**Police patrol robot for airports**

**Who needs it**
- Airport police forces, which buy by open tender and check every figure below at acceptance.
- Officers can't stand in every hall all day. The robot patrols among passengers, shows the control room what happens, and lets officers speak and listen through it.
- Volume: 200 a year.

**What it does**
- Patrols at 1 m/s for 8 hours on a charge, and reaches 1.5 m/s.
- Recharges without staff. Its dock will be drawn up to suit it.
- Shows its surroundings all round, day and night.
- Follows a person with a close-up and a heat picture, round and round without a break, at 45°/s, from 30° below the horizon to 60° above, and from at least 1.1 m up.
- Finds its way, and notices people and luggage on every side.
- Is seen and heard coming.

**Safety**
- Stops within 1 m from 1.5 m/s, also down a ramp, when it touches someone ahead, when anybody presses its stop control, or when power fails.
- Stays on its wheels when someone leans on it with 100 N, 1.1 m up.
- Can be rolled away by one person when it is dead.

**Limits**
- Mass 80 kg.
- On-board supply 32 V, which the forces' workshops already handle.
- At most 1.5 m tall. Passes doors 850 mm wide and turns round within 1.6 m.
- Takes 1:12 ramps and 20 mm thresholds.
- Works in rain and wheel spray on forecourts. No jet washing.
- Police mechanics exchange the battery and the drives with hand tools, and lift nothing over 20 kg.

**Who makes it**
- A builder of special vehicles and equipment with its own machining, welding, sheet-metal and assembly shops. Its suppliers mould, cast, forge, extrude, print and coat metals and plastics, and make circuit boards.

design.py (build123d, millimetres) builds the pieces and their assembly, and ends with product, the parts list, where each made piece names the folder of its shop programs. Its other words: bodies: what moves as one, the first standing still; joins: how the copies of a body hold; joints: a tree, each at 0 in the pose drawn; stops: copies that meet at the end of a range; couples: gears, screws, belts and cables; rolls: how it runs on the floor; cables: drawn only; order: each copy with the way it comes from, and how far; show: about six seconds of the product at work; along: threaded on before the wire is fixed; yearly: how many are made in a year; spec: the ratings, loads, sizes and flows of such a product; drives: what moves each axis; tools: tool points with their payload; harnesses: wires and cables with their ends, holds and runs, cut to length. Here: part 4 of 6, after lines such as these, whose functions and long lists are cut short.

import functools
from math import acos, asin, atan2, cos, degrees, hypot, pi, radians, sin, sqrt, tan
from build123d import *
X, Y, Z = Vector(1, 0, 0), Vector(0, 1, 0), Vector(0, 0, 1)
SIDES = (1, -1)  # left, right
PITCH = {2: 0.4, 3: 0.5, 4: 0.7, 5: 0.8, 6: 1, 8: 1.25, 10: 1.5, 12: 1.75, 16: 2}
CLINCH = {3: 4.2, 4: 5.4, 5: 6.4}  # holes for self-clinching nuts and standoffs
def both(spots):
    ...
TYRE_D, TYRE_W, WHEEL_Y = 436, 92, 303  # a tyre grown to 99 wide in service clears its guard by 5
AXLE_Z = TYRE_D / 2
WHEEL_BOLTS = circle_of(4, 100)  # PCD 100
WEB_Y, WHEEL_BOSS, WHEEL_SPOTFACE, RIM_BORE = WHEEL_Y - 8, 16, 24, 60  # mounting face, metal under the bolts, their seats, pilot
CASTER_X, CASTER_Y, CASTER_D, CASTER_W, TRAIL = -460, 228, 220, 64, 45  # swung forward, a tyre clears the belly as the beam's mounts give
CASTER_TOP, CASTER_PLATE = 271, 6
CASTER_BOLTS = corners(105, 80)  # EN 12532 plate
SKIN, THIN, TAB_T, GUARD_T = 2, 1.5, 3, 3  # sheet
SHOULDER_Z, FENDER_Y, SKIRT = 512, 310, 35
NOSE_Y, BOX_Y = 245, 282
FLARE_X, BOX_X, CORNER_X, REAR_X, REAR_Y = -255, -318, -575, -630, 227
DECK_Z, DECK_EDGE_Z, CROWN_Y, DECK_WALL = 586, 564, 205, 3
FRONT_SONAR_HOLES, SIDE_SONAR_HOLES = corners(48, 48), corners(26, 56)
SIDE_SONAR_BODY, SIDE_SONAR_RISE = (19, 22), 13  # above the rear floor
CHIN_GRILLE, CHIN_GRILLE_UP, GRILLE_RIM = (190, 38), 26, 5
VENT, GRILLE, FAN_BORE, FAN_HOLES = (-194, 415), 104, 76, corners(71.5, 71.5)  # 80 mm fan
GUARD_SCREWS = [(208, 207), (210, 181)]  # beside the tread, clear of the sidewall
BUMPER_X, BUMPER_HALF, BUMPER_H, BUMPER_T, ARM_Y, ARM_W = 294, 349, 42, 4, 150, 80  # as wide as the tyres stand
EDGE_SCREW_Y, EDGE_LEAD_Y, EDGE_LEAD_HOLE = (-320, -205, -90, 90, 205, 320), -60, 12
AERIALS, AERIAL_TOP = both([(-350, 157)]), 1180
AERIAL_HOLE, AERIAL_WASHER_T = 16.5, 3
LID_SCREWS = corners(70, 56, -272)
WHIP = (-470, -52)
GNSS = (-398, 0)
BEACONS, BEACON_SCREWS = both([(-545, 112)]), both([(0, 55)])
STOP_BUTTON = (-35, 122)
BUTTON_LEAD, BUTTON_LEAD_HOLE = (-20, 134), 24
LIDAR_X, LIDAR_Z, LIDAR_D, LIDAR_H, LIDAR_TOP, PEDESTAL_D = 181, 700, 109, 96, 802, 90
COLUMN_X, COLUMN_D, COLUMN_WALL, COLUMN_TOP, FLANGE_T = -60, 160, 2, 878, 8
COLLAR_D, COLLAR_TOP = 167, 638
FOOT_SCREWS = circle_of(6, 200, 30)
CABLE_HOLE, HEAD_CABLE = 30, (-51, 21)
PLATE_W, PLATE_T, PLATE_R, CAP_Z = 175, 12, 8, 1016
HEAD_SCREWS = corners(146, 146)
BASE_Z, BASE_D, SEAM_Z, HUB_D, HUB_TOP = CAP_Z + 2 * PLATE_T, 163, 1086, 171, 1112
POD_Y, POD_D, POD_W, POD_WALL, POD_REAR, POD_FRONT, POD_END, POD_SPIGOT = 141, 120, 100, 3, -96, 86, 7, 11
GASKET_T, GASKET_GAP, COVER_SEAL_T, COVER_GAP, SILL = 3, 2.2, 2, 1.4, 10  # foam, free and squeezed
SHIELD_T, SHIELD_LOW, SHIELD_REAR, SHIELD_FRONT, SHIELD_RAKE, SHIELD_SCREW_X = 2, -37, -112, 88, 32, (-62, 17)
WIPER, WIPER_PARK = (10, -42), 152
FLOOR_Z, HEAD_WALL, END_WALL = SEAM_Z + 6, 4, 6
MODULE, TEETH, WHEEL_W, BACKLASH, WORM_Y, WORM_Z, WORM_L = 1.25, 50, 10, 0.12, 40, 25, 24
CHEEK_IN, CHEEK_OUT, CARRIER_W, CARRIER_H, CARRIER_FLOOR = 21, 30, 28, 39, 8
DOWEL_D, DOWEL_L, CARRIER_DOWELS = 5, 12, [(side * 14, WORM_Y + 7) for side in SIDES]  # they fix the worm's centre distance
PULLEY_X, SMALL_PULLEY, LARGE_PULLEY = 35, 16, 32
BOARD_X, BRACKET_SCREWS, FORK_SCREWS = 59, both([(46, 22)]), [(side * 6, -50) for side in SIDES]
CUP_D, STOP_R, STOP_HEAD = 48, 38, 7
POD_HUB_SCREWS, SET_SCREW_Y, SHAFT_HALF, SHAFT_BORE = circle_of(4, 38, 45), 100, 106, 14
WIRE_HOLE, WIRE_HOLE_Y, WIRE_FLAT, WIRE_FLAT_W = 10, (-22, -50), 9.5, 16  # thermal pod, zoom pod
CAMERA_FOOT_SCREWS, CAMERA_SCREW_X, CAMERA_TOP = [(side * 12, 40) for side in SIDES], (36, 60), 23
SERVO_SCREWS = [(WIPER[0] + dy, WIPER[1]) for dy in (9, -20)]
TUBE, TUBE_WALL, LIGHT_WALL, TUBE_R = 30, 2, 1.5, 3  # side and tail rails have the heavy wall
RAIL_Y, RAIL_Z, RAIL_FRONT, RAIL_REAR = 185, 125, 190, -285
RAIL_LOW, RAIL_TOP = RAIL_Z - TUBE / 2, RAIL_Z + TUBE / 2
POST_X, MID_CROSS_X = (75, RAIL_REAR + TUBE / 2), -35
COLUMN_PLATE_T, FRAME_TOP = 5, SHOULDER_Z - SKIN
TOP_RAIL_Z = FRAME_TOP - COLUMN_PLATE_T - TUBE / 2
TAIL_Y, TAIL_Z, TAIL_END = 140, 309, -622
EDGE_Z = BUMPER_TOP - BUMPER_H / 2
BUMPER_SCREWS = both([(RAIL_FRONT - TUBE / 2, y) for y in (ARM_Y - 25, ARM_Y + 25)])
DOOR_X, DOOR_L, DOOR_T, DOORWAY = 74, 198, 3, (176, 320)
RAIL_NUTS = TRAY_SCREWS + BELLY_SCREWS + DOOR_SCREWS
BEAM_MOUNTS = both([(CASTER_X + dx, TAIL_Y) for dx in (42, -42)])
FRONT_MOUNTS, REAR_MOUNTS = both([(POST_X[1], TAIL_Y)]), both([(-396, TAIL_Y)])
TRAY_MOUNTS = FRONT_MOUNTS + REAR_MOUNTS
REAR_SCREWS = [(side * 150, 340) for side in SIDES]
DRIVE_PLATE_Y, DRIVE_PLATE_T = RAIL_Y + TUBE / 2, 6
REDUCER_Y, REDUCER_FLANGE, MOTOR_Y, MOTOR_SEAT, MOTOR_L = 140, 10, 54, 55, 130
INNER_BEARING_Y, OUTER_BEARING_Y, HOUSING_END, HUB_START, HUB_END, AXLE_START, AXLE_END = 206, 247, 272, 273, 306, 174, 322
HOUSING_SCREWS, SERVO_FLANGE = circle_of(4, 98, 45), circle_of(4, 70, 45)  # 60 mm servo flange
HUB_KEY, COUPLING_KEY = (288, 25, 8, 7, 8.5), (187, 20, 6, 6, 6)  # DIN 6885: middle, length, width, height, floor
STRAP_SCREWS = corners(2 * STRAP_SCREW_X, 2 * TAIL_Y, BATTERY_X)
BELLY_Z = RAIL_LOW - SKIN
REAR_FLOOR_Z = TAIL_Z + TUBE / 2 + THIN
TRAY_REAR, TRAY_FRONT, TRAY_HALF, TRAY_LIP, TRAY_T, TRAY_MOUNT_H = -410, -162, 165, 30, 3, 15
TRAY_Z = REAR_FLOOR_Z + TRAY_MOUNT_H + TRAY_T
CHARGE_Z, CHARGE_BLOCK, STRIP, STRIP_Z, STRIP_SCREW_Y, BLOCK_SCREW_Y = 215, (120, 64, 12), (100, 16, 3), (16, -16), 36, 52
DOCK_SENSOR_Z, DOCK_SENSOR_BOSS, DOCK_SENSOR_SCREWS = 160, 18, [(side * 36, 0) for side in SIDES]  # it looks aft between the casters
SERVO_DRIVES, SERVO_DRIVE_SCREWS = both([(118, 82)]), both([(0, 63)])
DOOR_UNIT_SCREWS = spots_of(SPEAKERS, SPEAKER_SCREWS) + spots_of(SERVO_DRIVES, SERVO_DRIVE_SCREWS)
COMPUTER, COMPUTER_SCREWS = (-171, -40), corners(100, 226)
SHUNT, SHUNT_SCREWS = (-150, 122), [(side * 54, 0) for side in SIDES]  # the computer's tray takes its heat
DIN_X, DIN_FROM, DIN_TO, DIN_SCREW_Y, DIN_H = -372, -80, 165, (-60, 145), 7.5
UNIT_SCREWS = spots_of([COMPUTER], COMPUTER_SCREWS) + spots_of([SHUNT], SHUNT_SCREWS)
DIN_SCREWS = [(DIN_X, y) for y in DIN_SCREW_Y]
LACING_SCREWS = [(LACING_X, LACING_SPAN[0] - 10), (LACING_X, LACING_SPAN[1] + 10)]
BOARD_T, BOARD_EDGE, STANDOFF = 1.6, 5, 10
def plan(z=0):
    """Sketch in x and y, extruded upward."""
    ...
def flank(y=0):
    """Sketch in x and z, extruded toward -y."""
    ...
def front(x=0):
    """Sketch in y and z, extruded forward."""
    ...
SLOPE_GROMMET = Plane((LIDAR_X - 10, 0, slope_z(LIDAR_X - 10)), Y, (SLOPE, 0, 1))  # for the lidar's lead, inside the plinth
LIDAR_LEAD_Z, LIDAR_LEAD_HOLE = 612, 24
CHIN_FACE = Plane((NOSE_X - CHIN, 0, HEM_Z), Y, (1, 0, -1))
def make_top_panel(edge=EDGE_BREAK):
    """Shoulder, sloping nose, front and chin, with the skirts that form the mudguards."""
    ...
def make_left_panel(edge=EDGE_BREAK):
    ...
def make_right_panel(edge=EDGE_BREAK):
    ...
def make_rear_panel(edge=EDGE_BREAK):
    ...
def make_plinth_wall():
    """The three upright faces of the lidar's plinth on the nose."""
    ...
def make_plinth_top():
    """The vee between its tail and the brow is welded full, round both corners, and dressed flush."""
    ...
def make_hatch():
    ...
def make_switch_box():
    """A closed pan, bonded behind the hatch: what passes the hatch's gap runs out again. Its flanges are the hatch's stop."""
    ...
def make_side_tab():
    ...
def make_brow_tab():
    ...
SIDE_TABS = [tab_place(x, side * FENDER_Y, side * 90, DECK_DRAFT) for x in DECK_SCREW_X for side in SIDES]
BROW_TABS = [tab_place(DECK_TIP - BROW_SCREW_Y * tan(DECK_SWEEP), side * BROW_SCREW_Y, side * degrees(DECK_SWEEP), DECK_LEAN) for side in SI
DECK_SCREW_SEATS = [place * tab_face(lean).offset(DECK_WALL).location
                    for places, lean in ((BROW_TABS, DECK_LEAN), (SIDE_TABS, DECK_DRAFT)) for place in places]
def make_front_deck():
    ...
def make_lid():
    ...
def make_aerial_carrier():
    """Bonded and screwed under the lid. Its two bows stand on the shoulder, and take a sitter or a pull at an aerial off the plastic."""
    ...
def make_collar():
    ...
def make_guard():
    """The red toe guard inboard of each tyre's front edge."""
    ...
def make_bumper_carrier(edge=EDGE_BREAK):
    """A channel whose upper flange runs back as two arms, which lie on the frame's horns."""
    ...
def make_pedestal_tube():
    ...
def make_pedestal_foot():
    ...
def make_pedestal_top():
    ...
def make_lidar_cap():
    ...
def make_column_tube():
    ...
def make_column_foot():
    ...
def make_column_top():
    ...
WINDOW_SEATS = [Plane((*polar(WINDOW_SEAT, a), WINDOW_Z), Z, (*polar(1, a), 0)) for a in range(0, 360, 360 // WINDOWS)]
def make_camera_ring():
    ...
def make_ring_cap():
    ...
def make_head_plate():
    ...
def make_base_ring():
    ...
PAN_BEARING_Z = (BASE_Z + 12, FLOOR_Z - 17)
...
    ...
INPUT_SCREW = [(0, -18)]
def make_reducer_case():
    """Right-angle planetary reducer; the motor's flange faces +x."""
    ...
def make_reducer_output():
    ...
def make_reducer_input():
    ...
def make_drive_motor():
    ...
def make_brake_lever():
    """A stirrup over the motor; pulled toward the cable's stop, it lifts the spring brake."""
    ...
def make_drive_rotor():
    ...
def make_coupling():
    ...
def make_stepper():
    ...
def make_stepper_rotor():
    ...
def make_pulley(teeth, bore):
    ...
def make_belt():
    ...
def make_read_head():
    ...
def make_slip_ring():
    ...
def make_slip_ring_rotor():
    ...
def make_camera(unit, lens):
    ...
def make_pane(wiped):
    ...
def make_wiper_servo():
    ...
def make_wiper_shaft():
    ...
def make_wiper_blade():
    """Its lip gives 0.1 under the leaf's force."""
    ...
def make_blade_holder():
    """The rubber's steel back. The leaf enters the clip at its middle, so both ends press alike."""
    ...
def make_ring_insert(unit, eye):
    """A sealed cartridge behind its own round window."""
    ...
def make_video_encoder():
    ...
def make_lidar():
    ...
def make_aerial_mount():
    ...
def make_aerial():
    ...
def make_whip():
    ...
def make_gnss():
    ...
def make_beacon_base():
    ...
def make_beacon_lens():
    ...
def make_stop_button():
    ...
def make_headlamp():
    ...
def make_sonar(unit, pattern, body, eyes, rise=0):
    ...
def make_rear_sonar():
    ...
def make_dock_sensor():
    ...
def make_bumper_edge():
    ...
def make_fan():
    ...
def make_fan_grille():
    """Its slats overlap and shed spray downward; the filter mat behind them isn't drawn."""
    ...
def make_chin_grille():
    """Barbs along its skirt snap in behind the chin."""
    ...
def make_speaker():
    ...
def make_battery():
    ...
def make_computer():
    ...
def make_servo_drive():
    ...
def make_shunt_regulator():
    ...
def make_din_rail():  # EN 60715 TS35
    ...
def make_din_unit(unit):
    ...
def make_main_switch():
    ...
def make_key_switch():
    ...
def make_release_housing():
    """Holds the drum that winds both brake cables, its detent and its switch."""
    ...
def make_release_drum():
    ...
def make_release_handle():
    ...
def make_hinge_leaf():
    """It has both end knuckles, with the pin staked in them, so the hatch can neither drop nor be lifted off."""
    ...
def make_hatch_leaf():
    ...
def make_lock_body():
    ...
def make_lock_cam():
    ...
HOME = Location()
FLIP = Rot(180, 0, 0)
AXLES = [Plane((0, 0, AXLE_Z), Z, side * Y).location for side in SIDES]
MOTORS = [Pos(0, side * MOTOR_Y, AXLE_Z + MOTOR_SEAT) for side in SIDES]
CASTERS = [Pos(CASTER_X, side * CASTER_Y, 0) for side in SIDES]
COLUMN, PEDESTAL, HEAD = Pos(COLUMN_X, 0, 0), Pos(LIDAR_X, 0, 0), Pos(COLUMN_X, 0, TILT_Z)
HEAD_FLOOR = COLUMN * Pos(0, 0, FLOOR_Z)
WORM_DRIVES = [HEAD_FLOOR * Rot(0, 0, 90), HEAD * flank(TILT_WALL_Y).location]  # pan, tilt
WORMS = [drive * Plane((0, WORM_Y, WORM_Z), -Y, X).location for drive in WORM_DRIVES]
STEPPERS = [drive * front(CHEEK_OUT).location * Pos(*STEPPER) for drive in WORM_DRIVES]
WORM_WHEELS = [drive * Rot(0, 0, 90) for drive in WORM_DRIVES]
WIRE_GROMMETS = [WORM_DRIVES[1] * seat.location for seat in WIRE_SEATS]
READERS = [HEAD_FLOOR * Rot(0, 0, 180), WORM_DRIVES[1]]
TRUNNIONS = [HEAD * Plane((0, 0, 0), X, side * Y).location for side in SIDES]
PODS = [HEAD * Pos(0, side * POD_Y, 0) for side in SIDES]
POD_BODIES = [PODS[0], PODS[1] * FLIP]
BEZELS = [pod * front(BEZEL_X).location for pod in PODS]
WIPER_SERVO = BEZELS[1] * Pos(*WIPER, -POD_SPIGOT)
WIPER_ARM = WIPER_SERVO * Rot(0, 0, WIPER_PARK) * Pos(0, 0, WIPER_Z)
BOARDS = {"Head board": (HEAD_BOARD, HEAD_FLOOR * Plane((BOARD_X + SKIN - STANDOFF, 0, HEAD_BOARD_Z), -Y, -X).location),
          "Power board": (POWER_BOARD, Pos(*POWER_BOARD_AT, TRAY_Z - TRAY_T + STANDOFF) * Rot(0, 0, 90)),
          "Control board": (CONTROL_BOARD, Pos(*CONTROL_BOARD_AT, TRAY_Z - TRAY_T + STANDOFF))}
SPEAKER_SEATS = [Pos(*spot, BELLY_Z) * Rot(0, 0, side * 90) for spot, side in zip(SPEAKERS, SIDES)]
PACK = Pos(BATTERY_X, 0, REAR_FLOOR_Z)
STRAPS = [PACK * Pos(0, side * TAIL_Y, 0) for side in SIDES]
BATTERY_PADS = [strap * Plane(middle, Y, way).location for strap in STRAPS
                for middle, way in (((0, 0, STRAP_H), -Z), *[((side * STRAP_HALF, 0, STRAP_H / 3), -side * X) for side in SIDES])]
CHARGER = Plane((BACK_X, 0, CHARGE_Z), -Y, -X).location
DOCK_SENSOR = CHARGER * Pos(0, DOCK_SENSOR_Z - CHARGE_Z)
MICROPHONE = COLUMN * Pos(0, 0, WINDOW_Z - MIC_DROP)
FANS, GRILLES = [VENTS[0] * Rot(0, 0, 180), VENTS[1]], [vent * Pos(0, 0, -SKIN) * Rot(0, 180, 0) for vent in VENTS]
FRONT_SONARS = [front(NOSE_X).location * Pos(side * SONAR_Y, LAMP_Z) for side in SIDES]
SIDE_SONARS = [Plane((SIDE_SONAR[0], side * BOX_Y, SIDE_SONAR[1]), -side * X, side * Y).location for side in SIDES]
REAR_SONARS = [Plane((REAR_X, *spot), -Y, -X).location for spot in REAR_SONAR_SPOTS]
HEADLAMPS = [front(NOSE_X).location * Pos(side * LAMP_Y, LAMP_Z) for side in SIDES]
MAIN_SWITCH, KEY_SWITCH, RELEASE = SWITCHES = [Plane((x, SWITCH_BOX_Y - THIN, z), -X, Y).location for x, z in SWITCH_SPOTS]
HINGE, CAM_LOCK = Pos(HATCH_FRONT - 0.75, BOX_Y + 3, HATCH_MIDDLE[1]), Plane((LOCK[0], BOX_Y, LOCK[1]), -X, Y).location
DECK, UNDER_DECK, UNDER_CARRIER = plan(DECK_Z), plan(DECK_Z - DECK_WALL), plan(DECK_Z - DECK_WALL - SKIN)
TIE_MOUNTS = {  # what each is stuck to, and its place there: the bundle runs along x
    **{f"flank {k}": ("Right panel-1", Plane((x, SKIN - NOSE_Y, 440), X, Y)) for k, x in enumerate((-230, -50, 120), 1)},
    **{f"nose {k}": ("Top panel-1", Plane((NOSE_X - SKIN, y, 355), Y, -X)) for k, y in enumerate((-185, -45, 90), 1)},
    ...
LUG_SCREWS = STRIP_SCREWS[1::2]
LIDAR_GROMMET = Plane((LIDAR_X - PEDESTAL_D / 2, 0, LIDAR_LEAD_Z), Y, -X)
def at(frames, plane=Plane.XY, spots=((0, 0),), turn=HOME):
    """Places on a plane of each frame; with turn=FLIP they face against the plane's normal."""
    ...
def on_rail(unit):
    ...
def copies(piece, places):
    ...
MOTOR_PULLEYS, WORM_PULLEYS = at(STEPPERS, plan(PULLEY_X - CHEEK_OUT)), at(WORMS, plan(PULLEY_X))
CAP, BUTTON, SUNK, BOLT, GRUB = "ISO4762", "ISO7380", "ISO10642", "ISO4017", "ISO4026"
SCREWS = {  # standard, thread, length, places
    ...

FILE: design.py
    "Cover screw": (BUTTON, 3, 8, [HEAD * seat.offset(COVER_GAP + THIN).location for seat in COVER_SCREW_SEATS]),
    "Pod hub screw": (BUTTON, 4, 12, at(POD_BODIES, flank(-POD_W / 2), POD_HUB_SCREWS)),
    "Set screw": (GRUB, 5, 12, at(TRUNNIONS, front(-SHAFT_FLAT - 12), [(0, SET_SCREW_Y)], FLIP)),
    "Pod screw": (SUNK, 3, 8, [body * seat.location for body in POD_BODIES for seat in POD_SCREW_SEATS]),
    "Shield screw": (CAP, 3, 6, at(PODS[0], flank(POD_W / 2 + SHIELD_T), [(x, 0) for x in SHIELD_SCREW_X], FLIP)
                     + at(PODS[1], flank(-POD_W / 2 - SHIELD_T), [(x, 0) for x in SHIELD_SCREW_X])),
    "Camera screw": (BUTTON, 3, 6, at(PODS, plan(CAMERA_TOP + 1.5), [(x, 0) for x in CAMERA_SCREW_X])
                     + at(PODS, front(BEZEL_BACK - 1.5), CAMERA_FOOT_SCREWS, FLIP)),
    "Servo screw": (CAP, 2, 6, at(BEZELS[1], plan(-POD_SPIGOT - 2), SERVO_SCREWS, FLIP)),
    "Wiper screw": (BUTTON, 3, 6, at(WIPER_ARM, plan(1.5))),
}


TABS = [f"Brow tab-{k + 1}" for k in range(len(BROW_TABS))] + [f"Side tab-{k + 1}" for k in range(len(SIDE_TABS))]
TAIL_RAILS = {f"Tail rail-{k}": Pos(0, side * TAIL_Y, TAIL_Z + TUBE / 2) for k, side in enumerate(SIDES, 1)}
INSERTS = {  # threads for thin walls: the copies that carry them, and their places there
    "M3 clinch nut": {"Board bracket-1": at(HEAD_FLOOR, plan(SKIN), BRACKET_SCREWS),
                      "Top panel-1": at(FRONT_SONARS, plan(-SKIN), FRONT_SONAR_HOLES, FLIP),
                      "Left panel-1": at(SIDE_SONARS[0], plan(-SKIN), SIDE_SONAR_HOLES, FLIP),
                      "Right panel-1": at(SIDE_SONARS[1], plan(-SKIN), SIDE_SONAR_HOLES, FLIP)},
    "M4 clinch nut": {"Left panel-1": at(HOME, flank(NOSE_Y - SKIN), GUARD_SCREWS),
                      "Right panel-1": at(HOME, flank(SKIN - NOSE_Y), GUARD_SCREWS, FLIP),
                      "Belly plate-1": at(CHARGER, plan(-SKIN), BLOCK_SCREWS, FLIP) + at(DOCK_SENSOR, plan(-SKIN), DOCK_SENSOR_SCREWS, FLIP),
                      "Aerial carrier-1": at(HOME, UNDER_CARRIER, LID_SCREWS, FLIP),
                      "Service door-1": at(HOME, plan(BELLY_Z - DOOR_T), DOOR_UNIT_SCREWS, FLIP),
                      "Computer tray-1": at(HOME, plan(BELLY_Z - DOOR_T), UNIT_SCREWS, FLIP),
                      "Electronics tray-1": at(HOME, plan(TRAY_Z - TRAY_T), LACING_SCREWS + DIN_SCREWS, FLIP),
                      **{tab: at(seat, plan(-DECK_WALL - TAB_T), turn=FLIP) for tab, seat in zip(TABS, DECK_SCREW_SEATS)}},
    "M5 clinch nut": {"Rear floor-1": at(HOME, front(REAR_X + SKIN + THIN), REAR_SCREWS)},
    "Standoff": {host: [p for name in names for p in at(BOARDS[name][1], plan(-STANDOFF), board_holes(BOARDS[name][0]))]
                 for host, names in (("Board bracket-1", ["Head board"]), ("Electronics tray-1", ["Power board", "Control board"]))},
    "M4 rivet nut": {"Cross tube-3": at(HOME, plan(TAIL_Z + TUBE / 2), FRONT_MOUNTS),
                     **{rail: at(top, spots=along_rail(REAR_MOUNTS)) for rail, top in TAIL_RAILS.items()}},
    "M6 rivet nut": {"Front tube-1": at(HOME, plan(RAIL_TOP + TUBE), BUMPER_SCREWS),
                     **{rail: at(top, spots=along_rail(STRAP_SCREWS)) for rail, top in TAIL_RAILS.items()},
                     **{f"Side rail-{k}": at(Pos(0, side * RAIL_Y, RAIL_LOW), spots=along_rail(RAIL_NUTS), turn=FLIP) for k, side in enumerate(SIDES, 1)}},
    "Weld nut": {"Column plate-1": at(COLUMN, plan(FRAME_TOP - COLUMN_PLATE_T), FOOT_SCREWS, FLIP)},
}


def screws(name):
    return copies(make_screw(*SCREWS[name][:3]), SCREWS[name][3])


def inserts(name, piece):
    return [place * piece for places in INSERTS[name].values() for place in places]


if __name__ == "__main__":
    axle_bearings = [axle * Pos(0, 0, y) for axle in AXLES for y in (INNER_BEARING_Y, OUTER_BEARING_Y)]
    worm_bearings = [worm * Pos(0, 0, z) for worm in WORMS for z in (-CHEEK_IN - 7, CHEEK_OUT - 7)]
    pan_bearings = [COLUMN * Pos(0, 0, z) for z in PAN_BEARING_Z]
    wheels = at(AXLES, plan(WHEEL_Y))
    caster_wheels = at(CASTERS, flank(), [(-TRAIL, CASTER_D / 2)])
    cross_tubes = [Pos(x, 0, z) * Rot(0, 0, 90) for x, z in ((MID_CROSS_X, RAIL_Z), (POST_X[1], RAIL_Z), (POST_X[1], TAIL_Z))]
    panel_nuts = at(SWITCHES, plan(THIN)) + at(HOME, UNDER_DECK, [STOP_BUTTON], FLIP) + at(REAR_SONARS, plan(-SKIN), turn=FLIP)
    beacon_lens = make_beacon_lens()
    assembly = Compound(children=[
        *copies(make_side_rail(), at(HOME, plan(RAIL_Z), both([(0, RAIL_Y)]))),  # Side rail
        *copies(make_cross_tube(), cross_tubes),  # Cross tube
        Pos(RAIL_FRONT - TUBE / 2, 0, RAIL_Z + TUBE) * Rot(0, 0, 90) * make_front_tube(),  # Front tube-1
        *copies(make_bumper_horn(), at(HOME, plan(RAIL_Z + TUBE), both([(0, ARM_Y)]))),  # Bumper horn
        *copies(make_post(), at(HOME, plan(RAIL_TOP + POST_L / 2), both([(x, RAIL_Y) for x in POST_X]), Rot(0, 90, 0))),  # Post
        *copies(make_top_rail(), at(HOME, plan(TOP_RAIL_Z), both([(0, RAIL_Y)]))),  # Top rail
        *copies(make_tail_rail(), at(HOME, plan(TAIL_Z), both([(0, TAIL_Y)]))),  # Tail rail
        *copies(make_drive_plate(), at(HOME, plan(AXLE_Z), both([(0, DRIVE_PLATE_Y + DRIVE_PLATE_T / 2)]))),  # Drive plate
        make_column_plate(),  # Column plate-1
        *inserts("M3 clinch nut", make_clinch_nut(3, 6.3, 1.5)),  # M3 clinch nut
        *inserts("M4 clinch nut", make_clinch_nut(4, 7.9, 2)),  # M4 clinch nut
        *inserts("M5 clinch nut", make_clinch_nut(5, 8.7, 2)),  # M5 clinch nut
        *inserts("Standoff", make_ring(3, CLINCH[3], STANDOFF)),  # Standoff
        *inserts("M4 rivet nut", make_rivet_nut(4, 10)),  # M4 rivet nut
        *inserts("M6 rivet nut", make_rivet_nut(6, 14)),  # M6 rivet nut
        *inserts("Weld nut", make_weld_nut()),  # Weld nut
        *copies(make_axle_housing(), AXLES),  # Axle housing
        *copies(make_axle(), AXLES),  # Axle
        *copies(make_ring(25, 33.6, 15), axle_bearings),  # Axle bearing inner
        *copies(make_ring(34, 52, 15), axle_bearings),  # Axle bearing outer
        *copies(make_circlip(46, 55, 2), at(AXLES, plan(CIRCLIP_Y))),  # Axle circlip
        *copies(make_seal_sleeve(), AXLES),  # Seal sleeve
        *copies(make_ring(SEAL_TRACK, 52, 7), at(AXLES, plan(HOUSING_END - 7))),  # Axle seal
        *copies(make_key(HUB_KEY), AXLES),  # Hub key
        *copies(make_key(COUPLING_KEY), AXLES),  # Coupling key
        *copies(make_wheel_hub(), AXLES),  # Wheel hub
        *copies(make_ring(21, 37, 3), at(AXLES, plan(HUB_END))),  # Axle washer
        *copies(make_locknut(20, 32, 9.6), at(AXLES, plan(HUB_END + 3))),  # Axle nut

        *copies(make_coupling(), AXLES),  # Coupling
        *copies(make_reducer_case(), AXLES),  # Reducer case
        *copies(make_reducer_output(), AXLES),  # Reducer output
        *copies(make_reducer_input(), MOTORS),  # Reducer input
        *copies(make_drive_motor(), MOTORS),  # Drive motor
        *copies(make_drive_rotor(), MOTORS),  # Drive rotor
        *copies(make_brake_lever(), MOTORS),  # Brake lever
        *copies(make_wheel(), wheels),  # Wheel
        *copies(make_tyre(), wheels),  # Tyre
        *copies(make_valve(), wheels),  # Valve
        *copies(make_wheel_disc(), wheels),  # Wheel disc
        *copies(make_hub_cap(), wheels),  # Hub cap
        *copies(make_ring(10.5, 20, 2), at(AXLES, plan(WEB_Y + WHEEL_BOSS), WHEEL_BOLTS)),  # Wheel washer
        make_caster_beam(),  # Caster beam-1
        *copies(make_beam_mount(), at(HOME, plan(CASTER_TOP + BEAM_T), BEAM_MOUNTS)),  # Beam mount
        *copies(make_ring(8.4, 13, 0.8), at(HOME, plan(CASTER_TOP), BEAM_MOUNTS, FLIP)),  # Beam washer
        *copies(make_caster_plate(), CASTERS),  # Caster plate
        *copies(make_caster_fork(), CASTERS),  # Caster fork
        *copies(make_caster_rim(), caster_wheels),  # Caster rim
        *copies(make_caster_tyre(), caster_wheels),  # Caster tyre
        *copies(make_nut(10, 16, 11.4), at(CASTERS, plan(CASTER_TOP - CASTER_PLATE), CASTER_BOLTS, FLIP)),  # Caster nut
        make_bumper_carrier(),  # Bumper carrier-1
        Pos(BUMPER_X, 0, EDGE_Z) * make_bumper_edge(),  # Bumper edge-1
        make_belly_plate(),  # Belly plate-1
        *copies(make_side_gasket(), at(HOME, plan(), both([(0, LIP_Y + FOAM_T / 2)]))),  # Side gasket
        *copies(make_foam_ring(), at(AXLES, plan(LIP_Y))),  # Foam ring
        *copies(make_corner_gasket(), [Pos(0, 0, LIP_TOP - CORNER_FOAM_T / 2) * turn for turn in (HOME, FLIP)]),  # Corner gasket
        make_back_gasket(),  # Back gasket-1
        BOW.location * make_bow_gasket(),  # Bow gasket-1
        DOCK_SENSOR * make_dock_sensor(),  # Dock sensor-1
        *copies(make_speaker(), SPEAKER_SEATS),  # Speaker
        *copies(make_fan(), FANS),  # Fan
        *copies(make_fan_grille(), GRILLES),  # Fan grille
        *copies(make_nut(4, 7, 5), at(FANS, plan(4), FAN_HOLES)),  # Fan nut
        CHARGER * make_charge_block(),  # Charge block-1
        *copies(make_charge_strip(), at(CHARGER, plan(CHARGE_BLOCK[2]), [(0, z) for z in STRIP_Z])),  # Charge strip
        *copies(make_nut(4, 7, 3.2), at(CHARGER, plan(), LUG_SCREWS, FLIP)),  # Lug nut
        *copies(make_nut(4, 7, 5), at(CHARGER, plan(), STRIP_SCREWS[::2], FLIP) + at(CHARGER, plan(-4.4), LUG_SCREWS, FLIP)),  # Strip nut
        *copies(make_tie_mount(), [seat.location for _, seat in TIE_MOUNTS.values()]),  # Tie mount
        BOW_GROMMET.location * make_grommet(BOW_HOLE, CONDUIT_D, 5),  # Bow grommet-1
        COLUMN * Pos(*HEAD_CABLE, COLUMN_TOP) * make_grommet(CABLE_HOLE, 8, 10),  # Column grommet-1
        *copies(make_grommet(LIDAR_LEAD_HOLE, 4, 6), [LIDAR_GROMMET.location, SLOPE_GROMMET.location]),  # Lidar grommet
        *copies(make_grommet(SHAFT_BORE, 3, 6), at(TRUNNIONS, plan(SHAFT_HALF))),  # Shaft grommet
        *copies(make_grommet(WIRE_HOLE, 3, 5), WIRE_GROMMETS),  # Wire grommet
        make_computer_tray(),  # Computer tray-1
        PACK * make_battery(),  # Battery-1
        *copies(make_battery_strap(), STRAPS),  # Battery strap
        *copies(make_battery_pad(), BATTERY_PADS),  # Battery pad
        make_service_door(),  # Service door-1
        *copies(make_servo_drive(), at(HOME, plan(BELLY_Z), SERVO_DRIVES)),  # Servo drive
        make_rear_floor(),  # Rear floor-1
        *copies(make_tray_mount(), at(HOME, plan(REAR_FLOOR_Z), TRAY_MOUNTS)),  # Tray mount
        make_electronics_tray(),  # Electronics tray-1
        make_lacing_bar(),  # Lacing bar-1
        Pos(*COMPUTER, BELLY_Z) * make_computer(),  # Computer-1
        Pos(*SHUNT, BELLY_Z) * make_shunt_regulator(),  # Shunt regulator-1
        Pos(DIN_X, 0, TRAY_Z) * make_din_rail(),  # DIN rail-1
        on_rail("Ethernet switch") * make_din_unit("Ethernet switch"),  # Ethernet switch-1
        on_rail("Router") * make_din_unit("Router"),  # Router-1
        on_rail("Amplifier") * make_din_unit("Amplifier"),  # Amplifier-1
        on_rail("12 V converter") * make_din_unit("12 V converter"),  # 12 V converter-1
        on_rail("24 V converter") * make_din_unit("24 V converter"),  # 24 V converter-1
        on_rail("Safety relay") * make_din_unit("Safety relay"),  # Safety relay-1
        BOARDS["Head board"][1] * make_head_board(),  # Head board-1
        BOARDS["Power board"][1] * make_power_board(),  # Power board-1
        BOARDS["Control board"][1] * make_control_board(),  # Control board-1
        make_top_panel(),  # Top panel-1
        make_left_panel(),  # Left panel-1
        make_right_panel(),  # Right panel-1
        make_rear_panel(),  # Rear panel-1
        make_plinth_wall(),  # Plinth wall-1
        make_plinth_top(),  # Plinth top-1
        make_switch_box(),  # Switch box-1
        *copies(make_side_tab(), SIDE_TABS),  # Side tab
        *copies(make_brow_tab(), BROW_TABS),  # Brow tab
        make_hatch(),  # Hatch-1
        HINGE * make_hinge_leaf(),  # Hinge leaf-1
        HINGE * make_hatch_leaf(),  # Hatch leaf-1
        CAM_LOCK * make_lock_body(),  # Lock body-1
        CAM_LOCK * make_lock_cam(),  # Lock cam-1
        CAM_LOCK * Pos(0, 0, -SKIN) * FLIP * make_nut(16, 24, 8),  # Lock nut-1
        MAIN_SWITCH * make_main_switch(),  # Main switch-1
        KEY_SWITCH * make_key_switch(),  # Key switch-1
        RELEASE * make_release_housing(),  # Release housing-1
        RELEASE * make_release_drum(),  # Release drum-1
        RELEASE * make_release_handle(),  # Release handle-1
        *copies(make_nut(22, 27, 5), panel_nuts),  # Panel nut
        *copies(make_headlamp(), HEADLAMPS),  # Headlamp
        *copies(make_nut(50, 57, 6), at(HEADLAMPS, plan(-SKIN), turn=FLIP)),  # Headlamp nut
        *copies(make_sonar("Front sonar", FRONT_SONAR_HOLES, (39, 39), [(11.5, -8), (-11.5, -8)]), FRONT_SONARS),  # Front sonar
        *copies(make_sonar("Side sonar", SIDE_SONAR_HOLES, SIDE_SONAR_BODY, both([(0, 14)]), SIDE_SONAR_RISE), SIDE_SONARS),  # Side sonar
        *copies(make_rear_sonar(), REAR_SONARS),  # Rear sonar
        *copies(make_guard(), at(HOME, plan(), both([(0, NOSE_Y + GUARD_T / 2)]))),  # Guard
        CHIN_FACE.location * Pos(0, CHIN_GRILLE_UP) * make_chin_grille(),  # Chin grille-1
        make_coaming(),  # Coaming-1
        *copies(make_floor_seal(), [Pos(0, 0, FLOOR_SEAL_Z) * turn for turn in (HOME, FLIP)]),  # Floor seal
        Pos(*BUTTON_LEAD, SHOULDER_Z) * make_grommet(BUTTON_LEAD_HOLE, 19, 4),  # Button grommet-1
        make_front_deck(),  # Front deck-1
        make_seam_seal(),  # Seam seal-1
        *copies(make_ring(4, 9, 1), DECK_SCREW_SEATS),  # Deck washer
        COLUMN * make_collar(),  # Collar-1
        COLUMN * Pos(0, 0, COLLAR_TOP) * make_ring(COLUMN_D - 1.8, COLLAR_D + 1, 8),  # Collar seal-1
        Pos(*STOP_BUTTON, DECK_Z) * make_ring(30, 60, 0.5),  # Button ground-1
        Pos(*STOP_BUTTON, DECK_Z) * make_stop_button(),  # Stop button-1
        make_lid(),  # Lid-1
        *copies(make_aerial(), at(HOME, DECK, AERIALS)),  # Aerial
        *copies(make_aerial_mount(), at(HOME, DECK, AERIALS)),  # Aerial mount
        make_aerial_carrier(),  # Aerial carrier-1
        *copies(make_ring(17, 50, AERIAL_WASHER_T), at(HOME, UNDER_CARRIER, AERIALS, FLIP)),  # Aerial washer
        *copies(make_nut(16, 24, 8), at(HOME, UNDER_CARRIER.offset(-AERIAL_WASHER_T), AERIALS, FLIP)),  # Aerial nut
        *copies(make_whip(), at(HOME, DECK, [WHIP])),  # Whip
        *copies(make_nut(6, 10, 3), at(HOME, UNDER_CARRIER, [WHIP], FLIP)),  # Whip nut
        Pos(*GNSS, DECK_Z) * make_gnss(),  # Satellite aerial-1
        *copies(make_nut(12, 18, 6), at(HOME, UNDER_CARRIER, [GNSS], FLIP)),  # Satellite nut
        *copies(make_beacon_base(), at(HOME, DECK, BEACONS)),  # Beacon base
        Pos(*BEACONS[0], DECK_Z) * beacon_lens,  # Red lens-1
        Pos(*BEACONS[1], DECK_Z) * beacon_lens,  # Blue lens-1
        PEDESTAL * make_pedestal_foot(),  # Pedestal foot-1
        PEDESTAL * make_pedestal_tube(),  # Pedestal tube-1
        PEDESTAL * make_pedestal_top(),  # Pedestal top-1
        PEDESTAL * Pos(0, 0, LIDAR_Z) * make_lidar(),  # Lidar-1
        PEDESTAL * make_lidar_cap(),  # Lidar cap-1
        COLUMN * make_column_foot(),  # Column foot-1
        COLUMN * make_column_tube(),  # Column tube-1
        COLUMN * make_column_top(),  # Column top-1
        COLUMN * Pos(0, 0, COLUMN_TOP) * make_video_encoder(),  # Video encoder-1
        COLUMN * make_camera_ring(),  # Camera ring-1
        MICROPHONE * make_mic_vent(),  # Microphone vent-1
        MICROPHONE * make_microphone(),  # Microphone-1
        *copies(make_ring_insert("Ring camera", 14), [COLUMN * seat.location for seat in WINDOW_SEATS[::2]]),  # Ring camera
        *copies(make_ring_insert("Ring lamp", 20), [COLUMN * seat.location for seat in WINDOW_SEATS[1::2]]),  # Ring lamp
        COLUMN * Pos(0, 0, CAP_Z) * make_ring_cap(),  # Ring cap-1
        COLUMN * Pos(0, 0, CAP_Z + PLATE_T) * make_head_plate(),  # Head plate-1
        *copies(make_ring(8.4, 16, 1.6), at(COLUMN, plan(BASE_Z), HEAD_SCREWS)),  # Head washer
        COLUMN * make_base_ring(),  # Base ring-1
        COLUMN * Pos(0, 0, SEAM_Z - 5) * make_ring(151, 158, 6),  # Pan seal-1
        WORM_DRIVES[0] * Pos(0, 0, -FLOOR_Z) * make_spindle(),  # Spindle-1
        *copies(make_ring(40, 49, 15), pan_bearings),  # Pan bearing inner
        *copies(make_ring(49.4, 68, 15), pan_bearings),  # Pan bearing outer
        pan_bearings[1] * Pos(0, 0, 15) * make_circlip(37.5, 46, 1.75),  # Spindle circlip-1
        COLUMN * make_pan_hub(),  # Pan hub-1
        COLUMN * Pos(0, 0, NECK_SEAL_Z) * make_o_ring(NECK_SOCKET, 3),  # Neck O-ring-1
        COLUMN * Pos(0, 0, SPINDLE_TOP) * make_slip_ring(),  # Slip ring-1
        COLUMN * Pos(0, 0, SPINDLE_TOP) * make_slip_ring_rotor(),  # Slip ring rotor-1
        HEAD_FLOOR * make_slip_ring_fork(),  # Slip ring fork-1
        HEAD_FLOOR * make_board_bracket(),  # Board bracket-1
        *copies(make_clutch_plate(), WORM_DRIVES),  # Clutch plate
        *copies(make_ring(CLUTCH_D, 52, 3.5), at(WORM_DRIVES, plan(CLUTCH_Z))),  # Encoder ring
        *copies(make_read_head(), READERS),  # Read head
        *copies(make_worm_wheel(), WORM_WHEELS),  # Worm wheel
        *copies(make_dowel(LINING_PIN, WHEEL_W), at(WORM_WHEELS, plan(GEAR_Z), LINING_PINS)),  # Lining pin
        *copies(make_clutch_lining(), [wheel * Pos(0, 0, z) for wheel in WORM_WHEELS for z in LINING_Z]),  # Clutch lining
        *copies(make_clutch_washer(), at(WORM_DRIVES, plan(LINING_Z[1] + LINING_T))),  # Clutch washer
        *copies(make_ring(CLUTCH_SLEEVE + 0.4, 40, CLUTCH_SPRING_H), at(WORM_DRIVES, plan(CLUTCH_SPRING_Z))),  # Clutch spring
        *copies(make_tab_washer(), at(WORM_DRIVES, plan(TAB_WASHER_Z))),  # Tab washer
        *copies(make_locknut(CLUTCH_SLEEVE, 45, 7), at(WORM_DRIVES, plan(TAB_WASHER_Z + TAB_WASHER_T))),  # Clutch nut
        *copies(make_worm_carrier(), WORM_DRIVES),  # Worm carrier
        *copies(make_dowel(DOWEL_D, DOWEL_L), at(WORM_DRIVES, plan(-END_WALL), CARRIER_DOWELS)),  # Carrier dowel
        *copies(make_worm(), WORMS),  # Worm
        *copies(make_ring(8, 12.5, 7), worm_bearings),  # Worm bearing inner
        *copies(make_ring(13, 22, 7), worm_bearings),  # Worm bearing outer
        *copies(make_motor_plate(), WORM_DRIVES),  # Motor plate
        *copies(make_stepper(), STEPPERS),  # Stepper
        *copies(make_stepper_rotor(), STEPPERS),  # Stepper rotor
        *copies(make_pulley(SMALL_PULLEY, 5), MOTOR_PULLEYS),  # Motor pulley
        *copies(make_pulley(LARGE_PULLEY, 8), WORM_PULLEYS),  # Worm pulley
        *copies(make_belt(), WORM_DRIVES),  # Belt
        HEAD * make_head_housing(),  # Head housing-1
        HEAD * make_head_cover(),  # Head cover-1
        HEAD * make_cover_seal(),  # Cover seal-1
        *copies(make_ring(3.2, COVER_SPACER_D, COVER_GAP), [HEAD * seat.location for seat in COVER_SCREW_SEATS]),  # Cover spacer
        *copies(make_bearing_cup(), TRUNNIONS),  # Bearing cup
        *copies(make_ring(20, 27, 12), at(TRUNNIONS, plan(TILT_BEARING_Y))),  # Tilt bearing inner
        *copies(make_ring(27.5, 42, 12), at(TRUNNIONS, plan(TILT_BEARING_Y))),  # Tilt bearing outer
        *copies(make_ring(24.94, 42, 7), at(TRUNNIONS, plan(TILT_WALL_Y + 0.5))),  # Tilt seal
        WORM_DRIVES[1] * make_tilt_shaft(),  # Tilt shaft-1
        *copies(make_pod_hub(), TRUNNIONS),  # Pod hub
        *copies(make_pod_body(), POD_BODIES),  # Pod body
        *copies(make_nut(4, 7, 5), at(POD_BODIES, flank(POD_WALL - POD_W / 2), [(STOP_R, 0)], FLIP)),  # Stop nut
        *copies(make_pod_gasket(), at(PODS, front(POD_FRONT)) + at(PODS, front(POD_REAR), turn=FLIP)),  # Pod gasket
        *copies(make_pod_bezel(), BEZELS),  # Pod bezel
        *copies(make_pod_cap(), at(PODS, front(POD_REAR - GASKET_GAP), turn=FLIP)),  # Pod cap
        *copies(make_camera_bracket(), PODS),  # Camera bracket
        PODS[0] * make_camera("Thermal camera", 34),  # Thermal camera-1
        PODS[1] * make_camera("Zoom camera", 40),  # Zoom camera-1
        BEZELS[0] * make_pane(False),  # Thermal window-1
        BEZELS[1] * make_pane(True),  # Zoom window-1
        PODS[0] * make_left_sunshield(),  # Left sunshield-1
        PODS[1] * make_right_sunshield(),  # Right sunshield-1
        WIPER_SERVO * Pos(0, 0, WIPER_GLAND[1] / 2) * make_o_ring(5, 1.5),  # Wiper O-ring-1
        WIPER_SERVO * make_wiper_servo(),  # Wiper servo-1
        WIPER_SERVO * Rot(0, 0, WIPER_PARK) * make_wiper_shaft(),  # Wiper shaft-1
        WIPER_ARM * make_wiper_arm(),  # Wiper arm-1
        WIPER_ARM * make_wiper_spring(),  # Wiper spring-1
        WIPER_ARM * make_blade_holder(),  # Blade holder-1
        WIPER_ARM * make_wiper_blade(),  # Wiper blade-1
        *screws("Housing screw"),  # Housing screw
        *screws("Reducer screw"),  # Reducer screw
        *screws("Coupling screw"),  # Coupling screw
        *screws("Input screw"),  # Input screw
        *screws("Motor screw"),  # Motor screw
        *screws("Wheel bolt"),  # Wheel bolt
        *screws("Caster bolt"),  # Caster bolt
        *screws("Beam screw"),  # Beam screw
        *screws("Mount screw"),  # Mount screw
        *screws("Bumper screw"),  # Bumper screw
        *screws("Edge screw"),  # Edge screw
        *screws("Belly screw"),  # Belly screw
        *screws("Tray screw"),  # Tray screw
        *screws("Strap screw"),  # Strap screw
        *screws("Door screw"),  # Door screw
        *screws("Door unit screw"),  # Door unit screw
        *screws("Fan screw"),  # Fan screw
        *screws("Block screw"),  # Block screw
        *screws("Sensor screw"),  # Sensor screw
        *screws("Strip screw"),  # Strip screw
        *screws("Tray mount screw"),  # Tray mount screw
        *screws("Rail screw"),  # Rail screw
        *screws("Unit screw"),  # Unit screw
        *screws("Lacing screw"),  # Lacing screw
        *screws("Board screw"),  # Board screw
        *screws("Shell screw"),  # Shell screw
        *screws("Sonar screw"),  # Sonar screw
        *screws("Guard screw"),  # Guard screw
        *screws("Deck screw"),  # Deck screw
        *screws("Lid screw"),  # Lid screw
        *screws("Beacon screw"),  # Beacon screw
        *screws("Pedestal screw"),  # Pedestal screw
        *screws("Vent screw"),  # Vent screw
        *screws("Lidar screw"),  # Lidar screw
        *screws("Foot screw"),  # Foot screw
        *screws("Encoder screw"),  # Encoder screw
        *screws("Tie screw"),  # Tie screw
        *screws("Head screw"),  # Head screw
        *screws("Spindle screw"),  # Spindle screw
        *screws("Base screw"),  # Base screw
        *screws("Neck screw"),  # Neck screw
        *screws("Carrier screw"),  # Carrier screw
        *screws("Motor plate screw"),  # Motor plate screw
        *screws("Stepper screw"),  # Stepper screw
        *screws("Pulley screw"),  # Pulley screw
        *screws("Clutch screw"),  # Clutch screw
        *screws("Reader screw"),  # Reader screw
        *screws("Bracket screw"),  # Bracket screw
        *screws("Fork screw"),  # Fork screw
        *screws("Stop screw"),  # Stop screw
        *screws("Pod stop"),  # Pod stop
        *screws("Cover screw"),  # Cover screw
        *screws("Pod hub screw"),  # Pod hub screw
        *screws("Set screw"),  # Set screw
        *screws("Pod screw"),  # Pod screw
        *screws("Shield screw"),  # Shield screw
        *screws("Camera screw"),  # Camera screw
        *screws("Servo screw"),  # Servo screw
        *screws("Wiper screw"),  # Wiper screw
    ])


# ---------------------------------------------------------------- The product
def made(material, finish, *names, **more):
    return {name: {"folder": name.lower().replace(" ", "_"), "material": material, "finish": finish, **more} for name in names}


def bought(name, grams, finish, material="aluminium 6061-T6", **more):
    return {"bought": name, "grams": grams, "finish": finish, "material": material, **more}


def threads(d, plane, depth, spots=((0, 0),), male=False, pitch=None):
    return [{"male": male, "d": d, "pitch": pitch or PITCH[d], "from": plane.from_local_coords((*spot, 0)),
             "to": plane.from_local_coords((*spot, depth))} for spot in spots]


def named(piece, *numbers):
    """Copies of a piece by their numbers; all of them for a screw."""
    return [f"{piece}-{k}" for k in numbers or range(1, len(SCREWS[piece][3]) + 1)]


def share(piece, k, count):
    """The k-th set of count copies."""
    return named(piece, *range((k - 1) * count + 1, k * count + 1))


def put(names, way=None, travel=40, **more):
    step = {"put": [names] if isinstance(names, str) else names, **more}
    return step if way is None else {**step, "from": way, "travel": travel}


def screw_in(piece, *numbers, sunk=0, beside=None):
    """Steps that drive these screws along their axes, one step for each direction; beside: they are brought there from the side."""
    _, _, length, places = SCREWS[piece]
    ways = {}
    for k in numbers or range(1, len(places) + 1):
        ways.setdefault(tuple(round(v, 5) + 0 for v in Plane(places[k - 1]).z_dir), []).append(f"{piece}-{k}")
    travel = length + sunk + 2
    return [put(names, path=[Vector(way) * travel, beside]) if beside else put(names, way, travel) for way, names in ways.items()]


def screw_set(piece, k, count, **way):
    return screw_in(piece, *range((k - 1) * count + 1, k * count + 1), **way)


def group(name, *steps):
    return {"group": name, "steps": list(steps)}


def inserts_in(*hosts):
    """Each insert of these copies, or of all: its own copy, the one that carries it, and the way that it comes from."""
    for piece, carriers in INSERTS.items():
        seats = [(host, place) for host, places in carriers.items() for place in places]
        for k, (host, place) in enumerate(seats, 1):
            if host in hosts or not hosts:
                yield f"{piece}-{k}", host, Plane(place).z_dir * (-1 if piece == "Standoff" else 1)


def fit_inserts(*hosts):
    ways = {}
    for copy, _, way in inserts_in(*hosts):
        ways.setdefault(tuple(round(v, 5) + 0 for v in way), []).append(copy)
    return [put(names, way, 16) for way, names in ways.items()]


def clinched(*hosts):
    """Each of these sheets gets its nuts under the press, and then goes by "@" and its name."""
    return [group(host, put(host), *fit_inserts(host)) for host in hosts]


def tie_mount(name):
    return f"Tie mount-{list(TIE_MOUNTS).index(name) + 1}"


def stick_mounts(*hosts, beside=()):
    return [put(tie_mount(name), path=[seat.z_dir * 15, *beside]) for name, (host, seat) in TIE_MOUNTS.items() if host in hosts]


def deck_screws(k):
    seats = list(zip(share("Deck washer", 1, 8), DECK_SCREW_SEATS))[4 * k - 4:4 * k]
    return [put(washer, Plane(seat).z_dir, 10) for washer, seat in seats] + screw_set("Deck screw", k, 4)


def bearing(name, k):
    return [f"{name} bearing inner-{k}", f"{name} bearing outer-{k}"]


def hinge(name, on, place, **more):
    return {"name": name, "type": "hinge", "on": on, "moves": name, "at": place.position, "axis": Plane(place).z_dir, **more}


WHITE, BLACK, GREY, GOLD = "#f2f1ee paint", "black paint", "dark grey paint", "brass"
SHEET_AL, BAR_AL, EXTRUDED_AL, STEEL, STAINLESS = "aluminium 5052-H32", "aluminium 6061-T6", "aluminium 6063-T6", "mild steel S235", "stainless steel 303"
REDUCER = "right-angle planetary reducer 60 mm, 30:1, 40 Nm"
SERVO = "brushless servo motor 60 mm, 32 V 250 W 3000 rpm, 0.8 Nm, with 1024-line encoder and 0.9 Nm 24 V spring brake with release lever"
WHEEL = "cast alloy wheel 10 x 2.50, 4 bolts on 100, with tubeless road tyre 3.50-10, valve, back disc and centre cap"
RELEASE_NAME = "quarter-turn control for two Bowden cables, 22 mm, sealed, with detents and a switch"
BLADE = "steel-backed wiper blade 48 mm with centre clip"
CASTER = f"pneumatic swivel castor 220 x 64, offset {TRAIL}, plate 130 x 100, double ball race"
STEPPER_NAME = "stepper motor NEMA 17 x 38, 0.36 Nm 1.2 A"
SLIP_RING = "capsule slip ring 16 mm, 6 x 2 A and 100BASE-T"
WIPER_NAME = "waterproof micro servo 5 V 0.2 Nm, long shaft"
BEACON = "LED warning lamp 12 V 6 W, 176 x 104"
AERIAL = "glass-fibre rod aerial 20 x 600, bulkhead mount"
HINGE_NAME = "aluminium weld-on hinge 6 x 80, five knuckles, captive stainless pin"
LOCK_NAME, BEARING_6008 = "quarter-turn cam lock 16 mm with detent", "ball bearing 6008-2RS 40 x 68 x 15"

PIECES = {
    **made(STEEL, BLACK, "Side rail", "Cross tube", "Front tube", "Bumper horn", "Post", "Top rail", "Tail rail", "Drive plate", "Column plate",
           "Caster beam"),
    **made(SHEET_AL, WHITE, "Top panel", "Left panel", "Right panel", "Rear panel", "Plinth wall", "Plinth top", "Switch box", "Side tab",
           "Brow tab", "Hatch", "Bumper carrier", "Pedestal foot", "Pedestal top", "Column foot", "Column top", "Head cover"),
    **made(SHEET_AL, BLACK, "Belly plate", "Computer tray", "Service door", "Rear floor"),
    **made(SHEET_AL, "aluminium", "Battery strap", "Aerial carrier", "Electronics tray", "Motor plate", "Board bracket",
           "Slip ring fork", "Camera bracket", "Lacing bar"),
    **made(BAR_AL, WHITE, "Pedestal tube", "Column tube", "Camera ring", "Ring cap", "Head plate", "Base ring", "Pan hub", "Pod bezel", "Pod cap",
           "Collar", "Lidar cap"),
    **made(BAR_AL, "aluminium", "Worm carrier", "Bearing cup", "Pod hub"),
    **made(BAR_AL, "black anodised aluminium", "Axle housing"),
    **made(EXTRUDED_AL, WHITE, "Pod body", "Left sunshield", "Right sunshield"),
    **made("aluminium A356", WHITE, "Head housing"),
    **made("steel C45", "blackened steel", "Axle", threads=threads(20, plan(HUB_END + 2), AXLE_END - HUB_END - 2, male=True, pitch=1.5)),
    **made("aluminium 7075-T6", "black anodised aluminium", "Wheel hub"),
    **made("steel C45", "steel", "Worm"),
    **made(STAINLESS, "stainless steel", "Seal sleeve", "Spindle", "Tilt shaft"),
    **made(STAINLESS, "stainless steel", "Clutch plate",
           threads=threads(CLUTCH_SLEEVE, plan(TAB_WASHER_Z), THREAD_END - TAB_WASHER_Z, male=True, pitch=CLUTCH_PITCH)),
    **made("stainless steel 304", "stainless steel", "Wiper arm", "Clutch washer"),
    **made("stainless spring steel 301", "stainless steel", "Wiper spring", flexible=True),
    **made("acetal (POM)", "white plastic", "Worm wheel"),
    **made("copper", "nickel", "Charge strip"),
    **made("ABS", WHITE, "Front deck", "Lid"),
    **made("ASA", "#d8474c plastic", "Guard"),
    **made("phenolic laminate", "black plastic", "Charge block"),
    **made("phenolic laminate", "brown plastic", "Clutch lining"),  # cotton fabric base
    **made("foam", "light grey rubber", "Pod gasket"),  # closed-cell EPDM

    **made("foam", "black rubber", "Side gasket", "Corner gasket", "Back gasket", "Bow gasket", "Foam ring"),  # closed-cell EPDM
    **made("FR4", "green", *BOARDS),
    **{name: {"bought": f"{standard} M{d}x{length}", "finish": "blackened steel" if name == "Wheel bolt" else "stainless steel"}
       for name, (standard, d, length, _) in SCREWS.items()},
    **{f"{name} bearing {ring}": {"bought": f"BEARING {size}"} for name, size in (("Axle", 6205), ("Tilt", 6004), ("Worm", 608)) for ring in ("inner", "outer")},
    "Pan bearing inner": bought(BEARING_6008, 70, "steel", "bearing steel 100Cr6"),
    "Pan bearing outer": bought(BEARING_6008, 120, "steel", "bearing steel 100Cr6"),
    "Axle washer": {"bought": "ISO7089 M20"},
    "Head washer": {"bought": "ISO7089 M8"},
    "Wheel washer": {"bought": "ISO7089 M10", "finish": "blackened steel"},
    "Carrier dowel": {"bought": f"ISO2338 {DOWEL_D}x{DOWEL_L}"},
    "Lining pin": {"bought": f"ISO2338 {LINING_PIN}x{WHEEL_W}"},
    "Caster nut": {"bought": "ISO7040 M10"},
    **{name: {"bought": "ISO10511 M4"} for name in ("Fan nut", "Strip nut", "Stop nut")},
    "Lug nut": {"bought": "ISO4032 M4"},
    "Aerial nut": {"bought": "ISO4035 M16x1"},
    "Lock nut": {"bought": "ISO4035 M16x1"},
    "Satellite nut": {"bought": "ISO4035 M12"},
    "Whip nut": {"bought": "ISO4035 M6"},
    **{f"M{d} clinch nut": {"bought": f"CLINCH M{d}"} for d in CLINCH},
    "Standoff": {"bought": f"STANDOFF M3x{STANDOFF}"},
    "M4 rivet nut": bought("knurled rivet nut M4, flush head", 1.2, "zinc steel", STEEL, threads=threads(4, plan(), -10)),
    "M6 rivet nut": bought("knurled rivet nut M6, flush head", 4, "zinc steel", STEEL, threads=threads(6, plan(), -14)),
    "Weld nut": bought("weld nut DIN 929 M8", 5, BLACK, STEEL, threads=threads(8, plan(-0.9), 6.5)),
    "Beam washer": bought("serrated safety washer 8.4 x 13 x 0.8", 0.5, "zinc steel", "spring steel"),
    "Aerial washer": bought("large washer DIN 9021 17 x 50 x 3", 41, "stainless steel", "stainless steel 304"),
    "Tab washer": bought("tab washer MB6", 8, "zinc steel", STEEL),
    "Panel nut": bought("panel nut M22x1", 8, "nickel", "brass C360", threads=threads(22, plan(), 5, pitch=1)),
    "Headlamp nut": bought("panel nut M50x1.5", 8, "black plastic", "PA6", threads=threads(50, plan(), 6, pitch=1.5)),
    "Axle nut": bought("self-locking slotted nut GUK M20x1.5", 25, "zinc steel", STEEL, threads=threads(20, plan(), 9.6, pitch=1.5)),
    "Clutch nut": bought("slotted nut KM6 M30x1.5", 43, "zinc steel", STEEL, threads=threads(CLUTCH_SLEEVE, plan(), 7, pitch=CLUTCH_PITCH)),
    "Clutch spring": bought("nested wave spring 30.4 x 40, free 5 mm, 1200 N at 3 mm", 9, "steel", "spring steel"),
    "Axle circlip": bought("circlip DIN 472 52 x 2", 8, "blackened steel", "spring steel", flexible=True),
    "Spindle circlip": bought("circlip DIN 471 40 x 1.75", 6, "blackened steel", "spring steel", flexible=True),
    "Hub key": bought("parallel key DIN 6885 A 8 x 7 x 25", 10, "steel", "steel C45"),
    "Coupling key": bought("parallel key DIN 6885 A 6 x 6 x 20", 5, "steel", "steel C45"),
    "Axle seal": bought("lip seal 32 x 52 x 7", 14, "black rubber", "rubber NBR"),
    "Tilt seal": bought("lip seal 25 x 42 x 7", 10, "black rubber", "rubber NBR"),
    "Pan seal": bought("axial lip seal 151 x 158 x 6", 9, "black rubber", "rubber NBR"),
    "Collar seal": bought("V-ring seal 160 x 8", 18, "black rubber", "rubber EPDM"),
    "Neck O-ring": {"bought": f"ORING {NECK_SOCKET}x3"},
    "Wiper O-ring": {"bought": "ORING 5x1.5"},
    "Cover seal": bought("self-adhesive closed-cell EPDM foam tape, 2 thick", 2, "light grey rubber", "foam"),  # four strips drawn as one
    "Seam seal": bought("self-adhesive closed-cell EPDM foam tape 3 x 3", 1, "dark grey rubber", "foam"),
    "Coaming": bought("self-adhesive closed-cell EPDM foam strip 8 x 10", 25, "black rubber", "foam"),
    "Floor seal": bought("self-adhesive closed-cell EPDM foam tape 12 x 3", 2, "black rubber", "foam"),
    "Battery pad": bought("self-adhesive firm EPDM foam pad 110 x 30 x 5", 5, "black rubber", "foam"),
    "Microphone vent": bought("self-adhesive acoustic vent 10 mm", 0.1, "white plastic", "PET"),
    "Cover spacer": bought("spacer ring 3.2 x 4.5 x 1.4", 0.1, "stainless steel", STAINLESS),
    "Button grommet": bought("open cable grommet 24 x 19", 1.5, "black rubber", "rubber EPDM"),
    "Deck washer": bought("captive sealing washer 4 x 9 x 1", 0.1, "light grey rubber", "rubber EPDM"),
    "Tie mount": bought("self-adhesive cable tie mount 19 x 19", 1, "white plastic", "PA6"),
    "Bow grommet": bought("split cable grommet 14 x 9", 1, "black rubber", "rubber EPDM"),
    "Column grommet": bought("split cable grommet 30 x 8", 9, "black rubber", "rubber EPDM"),
    "Lidar grommet": bought("split cable grommet 24 x 4", 4, "black rubber", "rubber EPDM"),
    "Shaft grommet": bought("split cable grommet 14 x 3", 1.5, "black rubber", "rubber EPDM"),
    "Wire grommet": bought("split cable grommet 10 x 3", 0.8, "black rubber", "rubber EPDM"),
    "Beam mount": bought("rubber-metal mount 40 x 20, M8 female both ends", 75, "black rubber", STEEL, threads=threads(8, plan(), 9) + threads(8, plan(20), -9)),
    "Tray mount": bought("rubber-metal mount 20 x 15, M4 male-female", 14, "black rubber", STEEL, threads=threads(4, plan(), -10, male=True) + threads(4, plan(15), -6)),
    "Coupling": bought("Oldham coupling 45 x 52, steel hubs, keyed bores 14 and 19, 50 Nm rated 100 Nm peak", 480, "blackened steel", "steel C45",
                       threads=threads(5, front(COUPLING_D / 2), -12, COUPLING_SCREWS)),
    "Reducer case": bought(REDUCER, 1250, "aluminium", threads=threads(5, Plane((MOTOR_SEAT, 0, MOTOR_Y), Y, X), -12, SERVO_FLANGE)
                           + threads(5, plan(REDUCER_Y), -REDUCER_FLANGE, SERVO_FLANGE)),
    "Reducer output": bought(REDUCER, 300, "steel", "steel C45"),
    "Reducer input": bought(REDUCER, 120, "steel", "steel C45", threads=threads(4, front(9), 5, INPUT_SCREW)),
    "Drive motor": bought(SERVO, 1150, BLACK),
    "Drive rotor": bought(SERVO, 350, "steel", "steel C45"),
    "Brake lever": bought(SERVO, 35, "zinc steel", STEEL),
    "Wheel": bought(WHEEL, 1900, "aluminium", "aluminium A356"),
    "Tyre": bought(WHEEL, 2100, "black rubber", "rubber NR"),
    "Valve": bought(WHEEL, 12, "black rubber", "rubber NR"),
    "Wheel disc": bought(WHEEL, 45, "black plastic", "ABS"),
    "Hub cap": bought(WHEEL, 18, "chrome", "ABS"),
    "Caster plate": bought(CASTER, 550, GOLD, STEEL),
    "Caster fork": bought(CASTER, 750, GOLD, STEEL),
    "Caster rim": bought(CASTER, 400, GOLD, STEEL),
    "Caster tyre": bought(CASTER, 500, "black rubber", "rubber NR"),
    "Bumper edge": bought("safety switch edge 30 x 29 x 698 on its rail, four-wire, two monitored channels", 475, "black rubber",
                          threads=threads(4, front(), 8, [(y, 0) for y in EDGE_SCREW_Y])),
    "Speaker": bought("waterproof loudspeaker 84 mm, 8 ohm 15 W", 170, "black plastic", "ABS"),
    "Fan": bought("fan 80 x 25, 12 V 2 W", 80, "black plastic", "PBT-GF30"),
    "Fan grille": bought("louvred grille 104 x 104 with filter mat, IP54", 35, "dark grey plastic", "ABS"),
    "Chin grille": bought("snap-in slotted grille 190 x 38 with mesh", 18, "black plastic", "ABS"),
    "Battery": bought("LiFePO4 battery 32 V 60 Ah with protection board, precharge, thermistor and 30 A fuse", 15000, "blue plastic", "ABS"),
    "Servo drive": bought("CAN servo drive 20-70 V, 10 A, 30 A peak, with two-channel safe torque off and a separately fed brake output", 280, GREY),
    "Shunt regulator": bought("shunt regulator 38 V with 2.2 ohm resistor and thermal cut-out, 17 A peak", 250, GREY),
    "Computer": bought("fanless computer with graphics module, 12 V 60 W", 2200, GREY),
    "DIN rail": bought("DIN rail TS35 x 7.5, 245 long", 80, "zinc steel", STEEL),
    "Ethernet switch": bought("Ethernet switch, 5 ports with PoE, 24 V 5 W, DIN rail", 300, GREY, "ABS"),
    "Router": bought("5G router with Wi-Fi and satellite receiver, 12 V 8 W, DIN rail", 350, GREY, "ABS"),
    "Amplifier": bought("audio amplifier 2 x 15 W, 12 V, DIN rail", 150, GREY, "ABS"),
    "12 V converter": bought("DC-DC converter 18-75 V to 12 V 16 A, DIN rail", 500, "grey plastic", "ABS"),
    "24 V converter": bought("DC-DC converter 18-75 V to 24 V 5 A, DIN rail", 350, "grey plastic", "ABS"),
    "Safety relay": bought("two-channel safety relay 24 V, seven outputs, four-wire edge input with cross-fault detection, monitored reset, "
                           "enable and override inputs, DIN rail", 280, "yellow plastic", "PA6"),
    "Hinge leaf": bought(HINGE_NAME, 4, GREY),
    "Hatch leaf": bought(HINGE_NAME, 4, GREY),
    "Lock body": bought(LOCK_NAME, 18, "chrome", "zinc", threads=threads(16, plan(), -13, male=True, pitch=1)),
    "Lock cam": bought(LOCK_NAME, 20, "chrome", STEEL),
    "Main switch": bought("sealed two-pole battery isolator switch 48 V 100 A", 150, "red plastic", "PA6-GF30",
                          threads=threads(22, plan(), 12, male=True, pitch=1)),
    "Key switch": bought("sealed key switch 22 mm, sprung back from both sides", 45, "chrome", "PA6", threads=threads(22, plan(), 12, male=True, pitch=1)),
    "Release housing": bought(RELEASE_NAME, 60, "black plastic", "PA6-GF30", threads=threads(22, plan(), 12, male=True, pitch=1)),
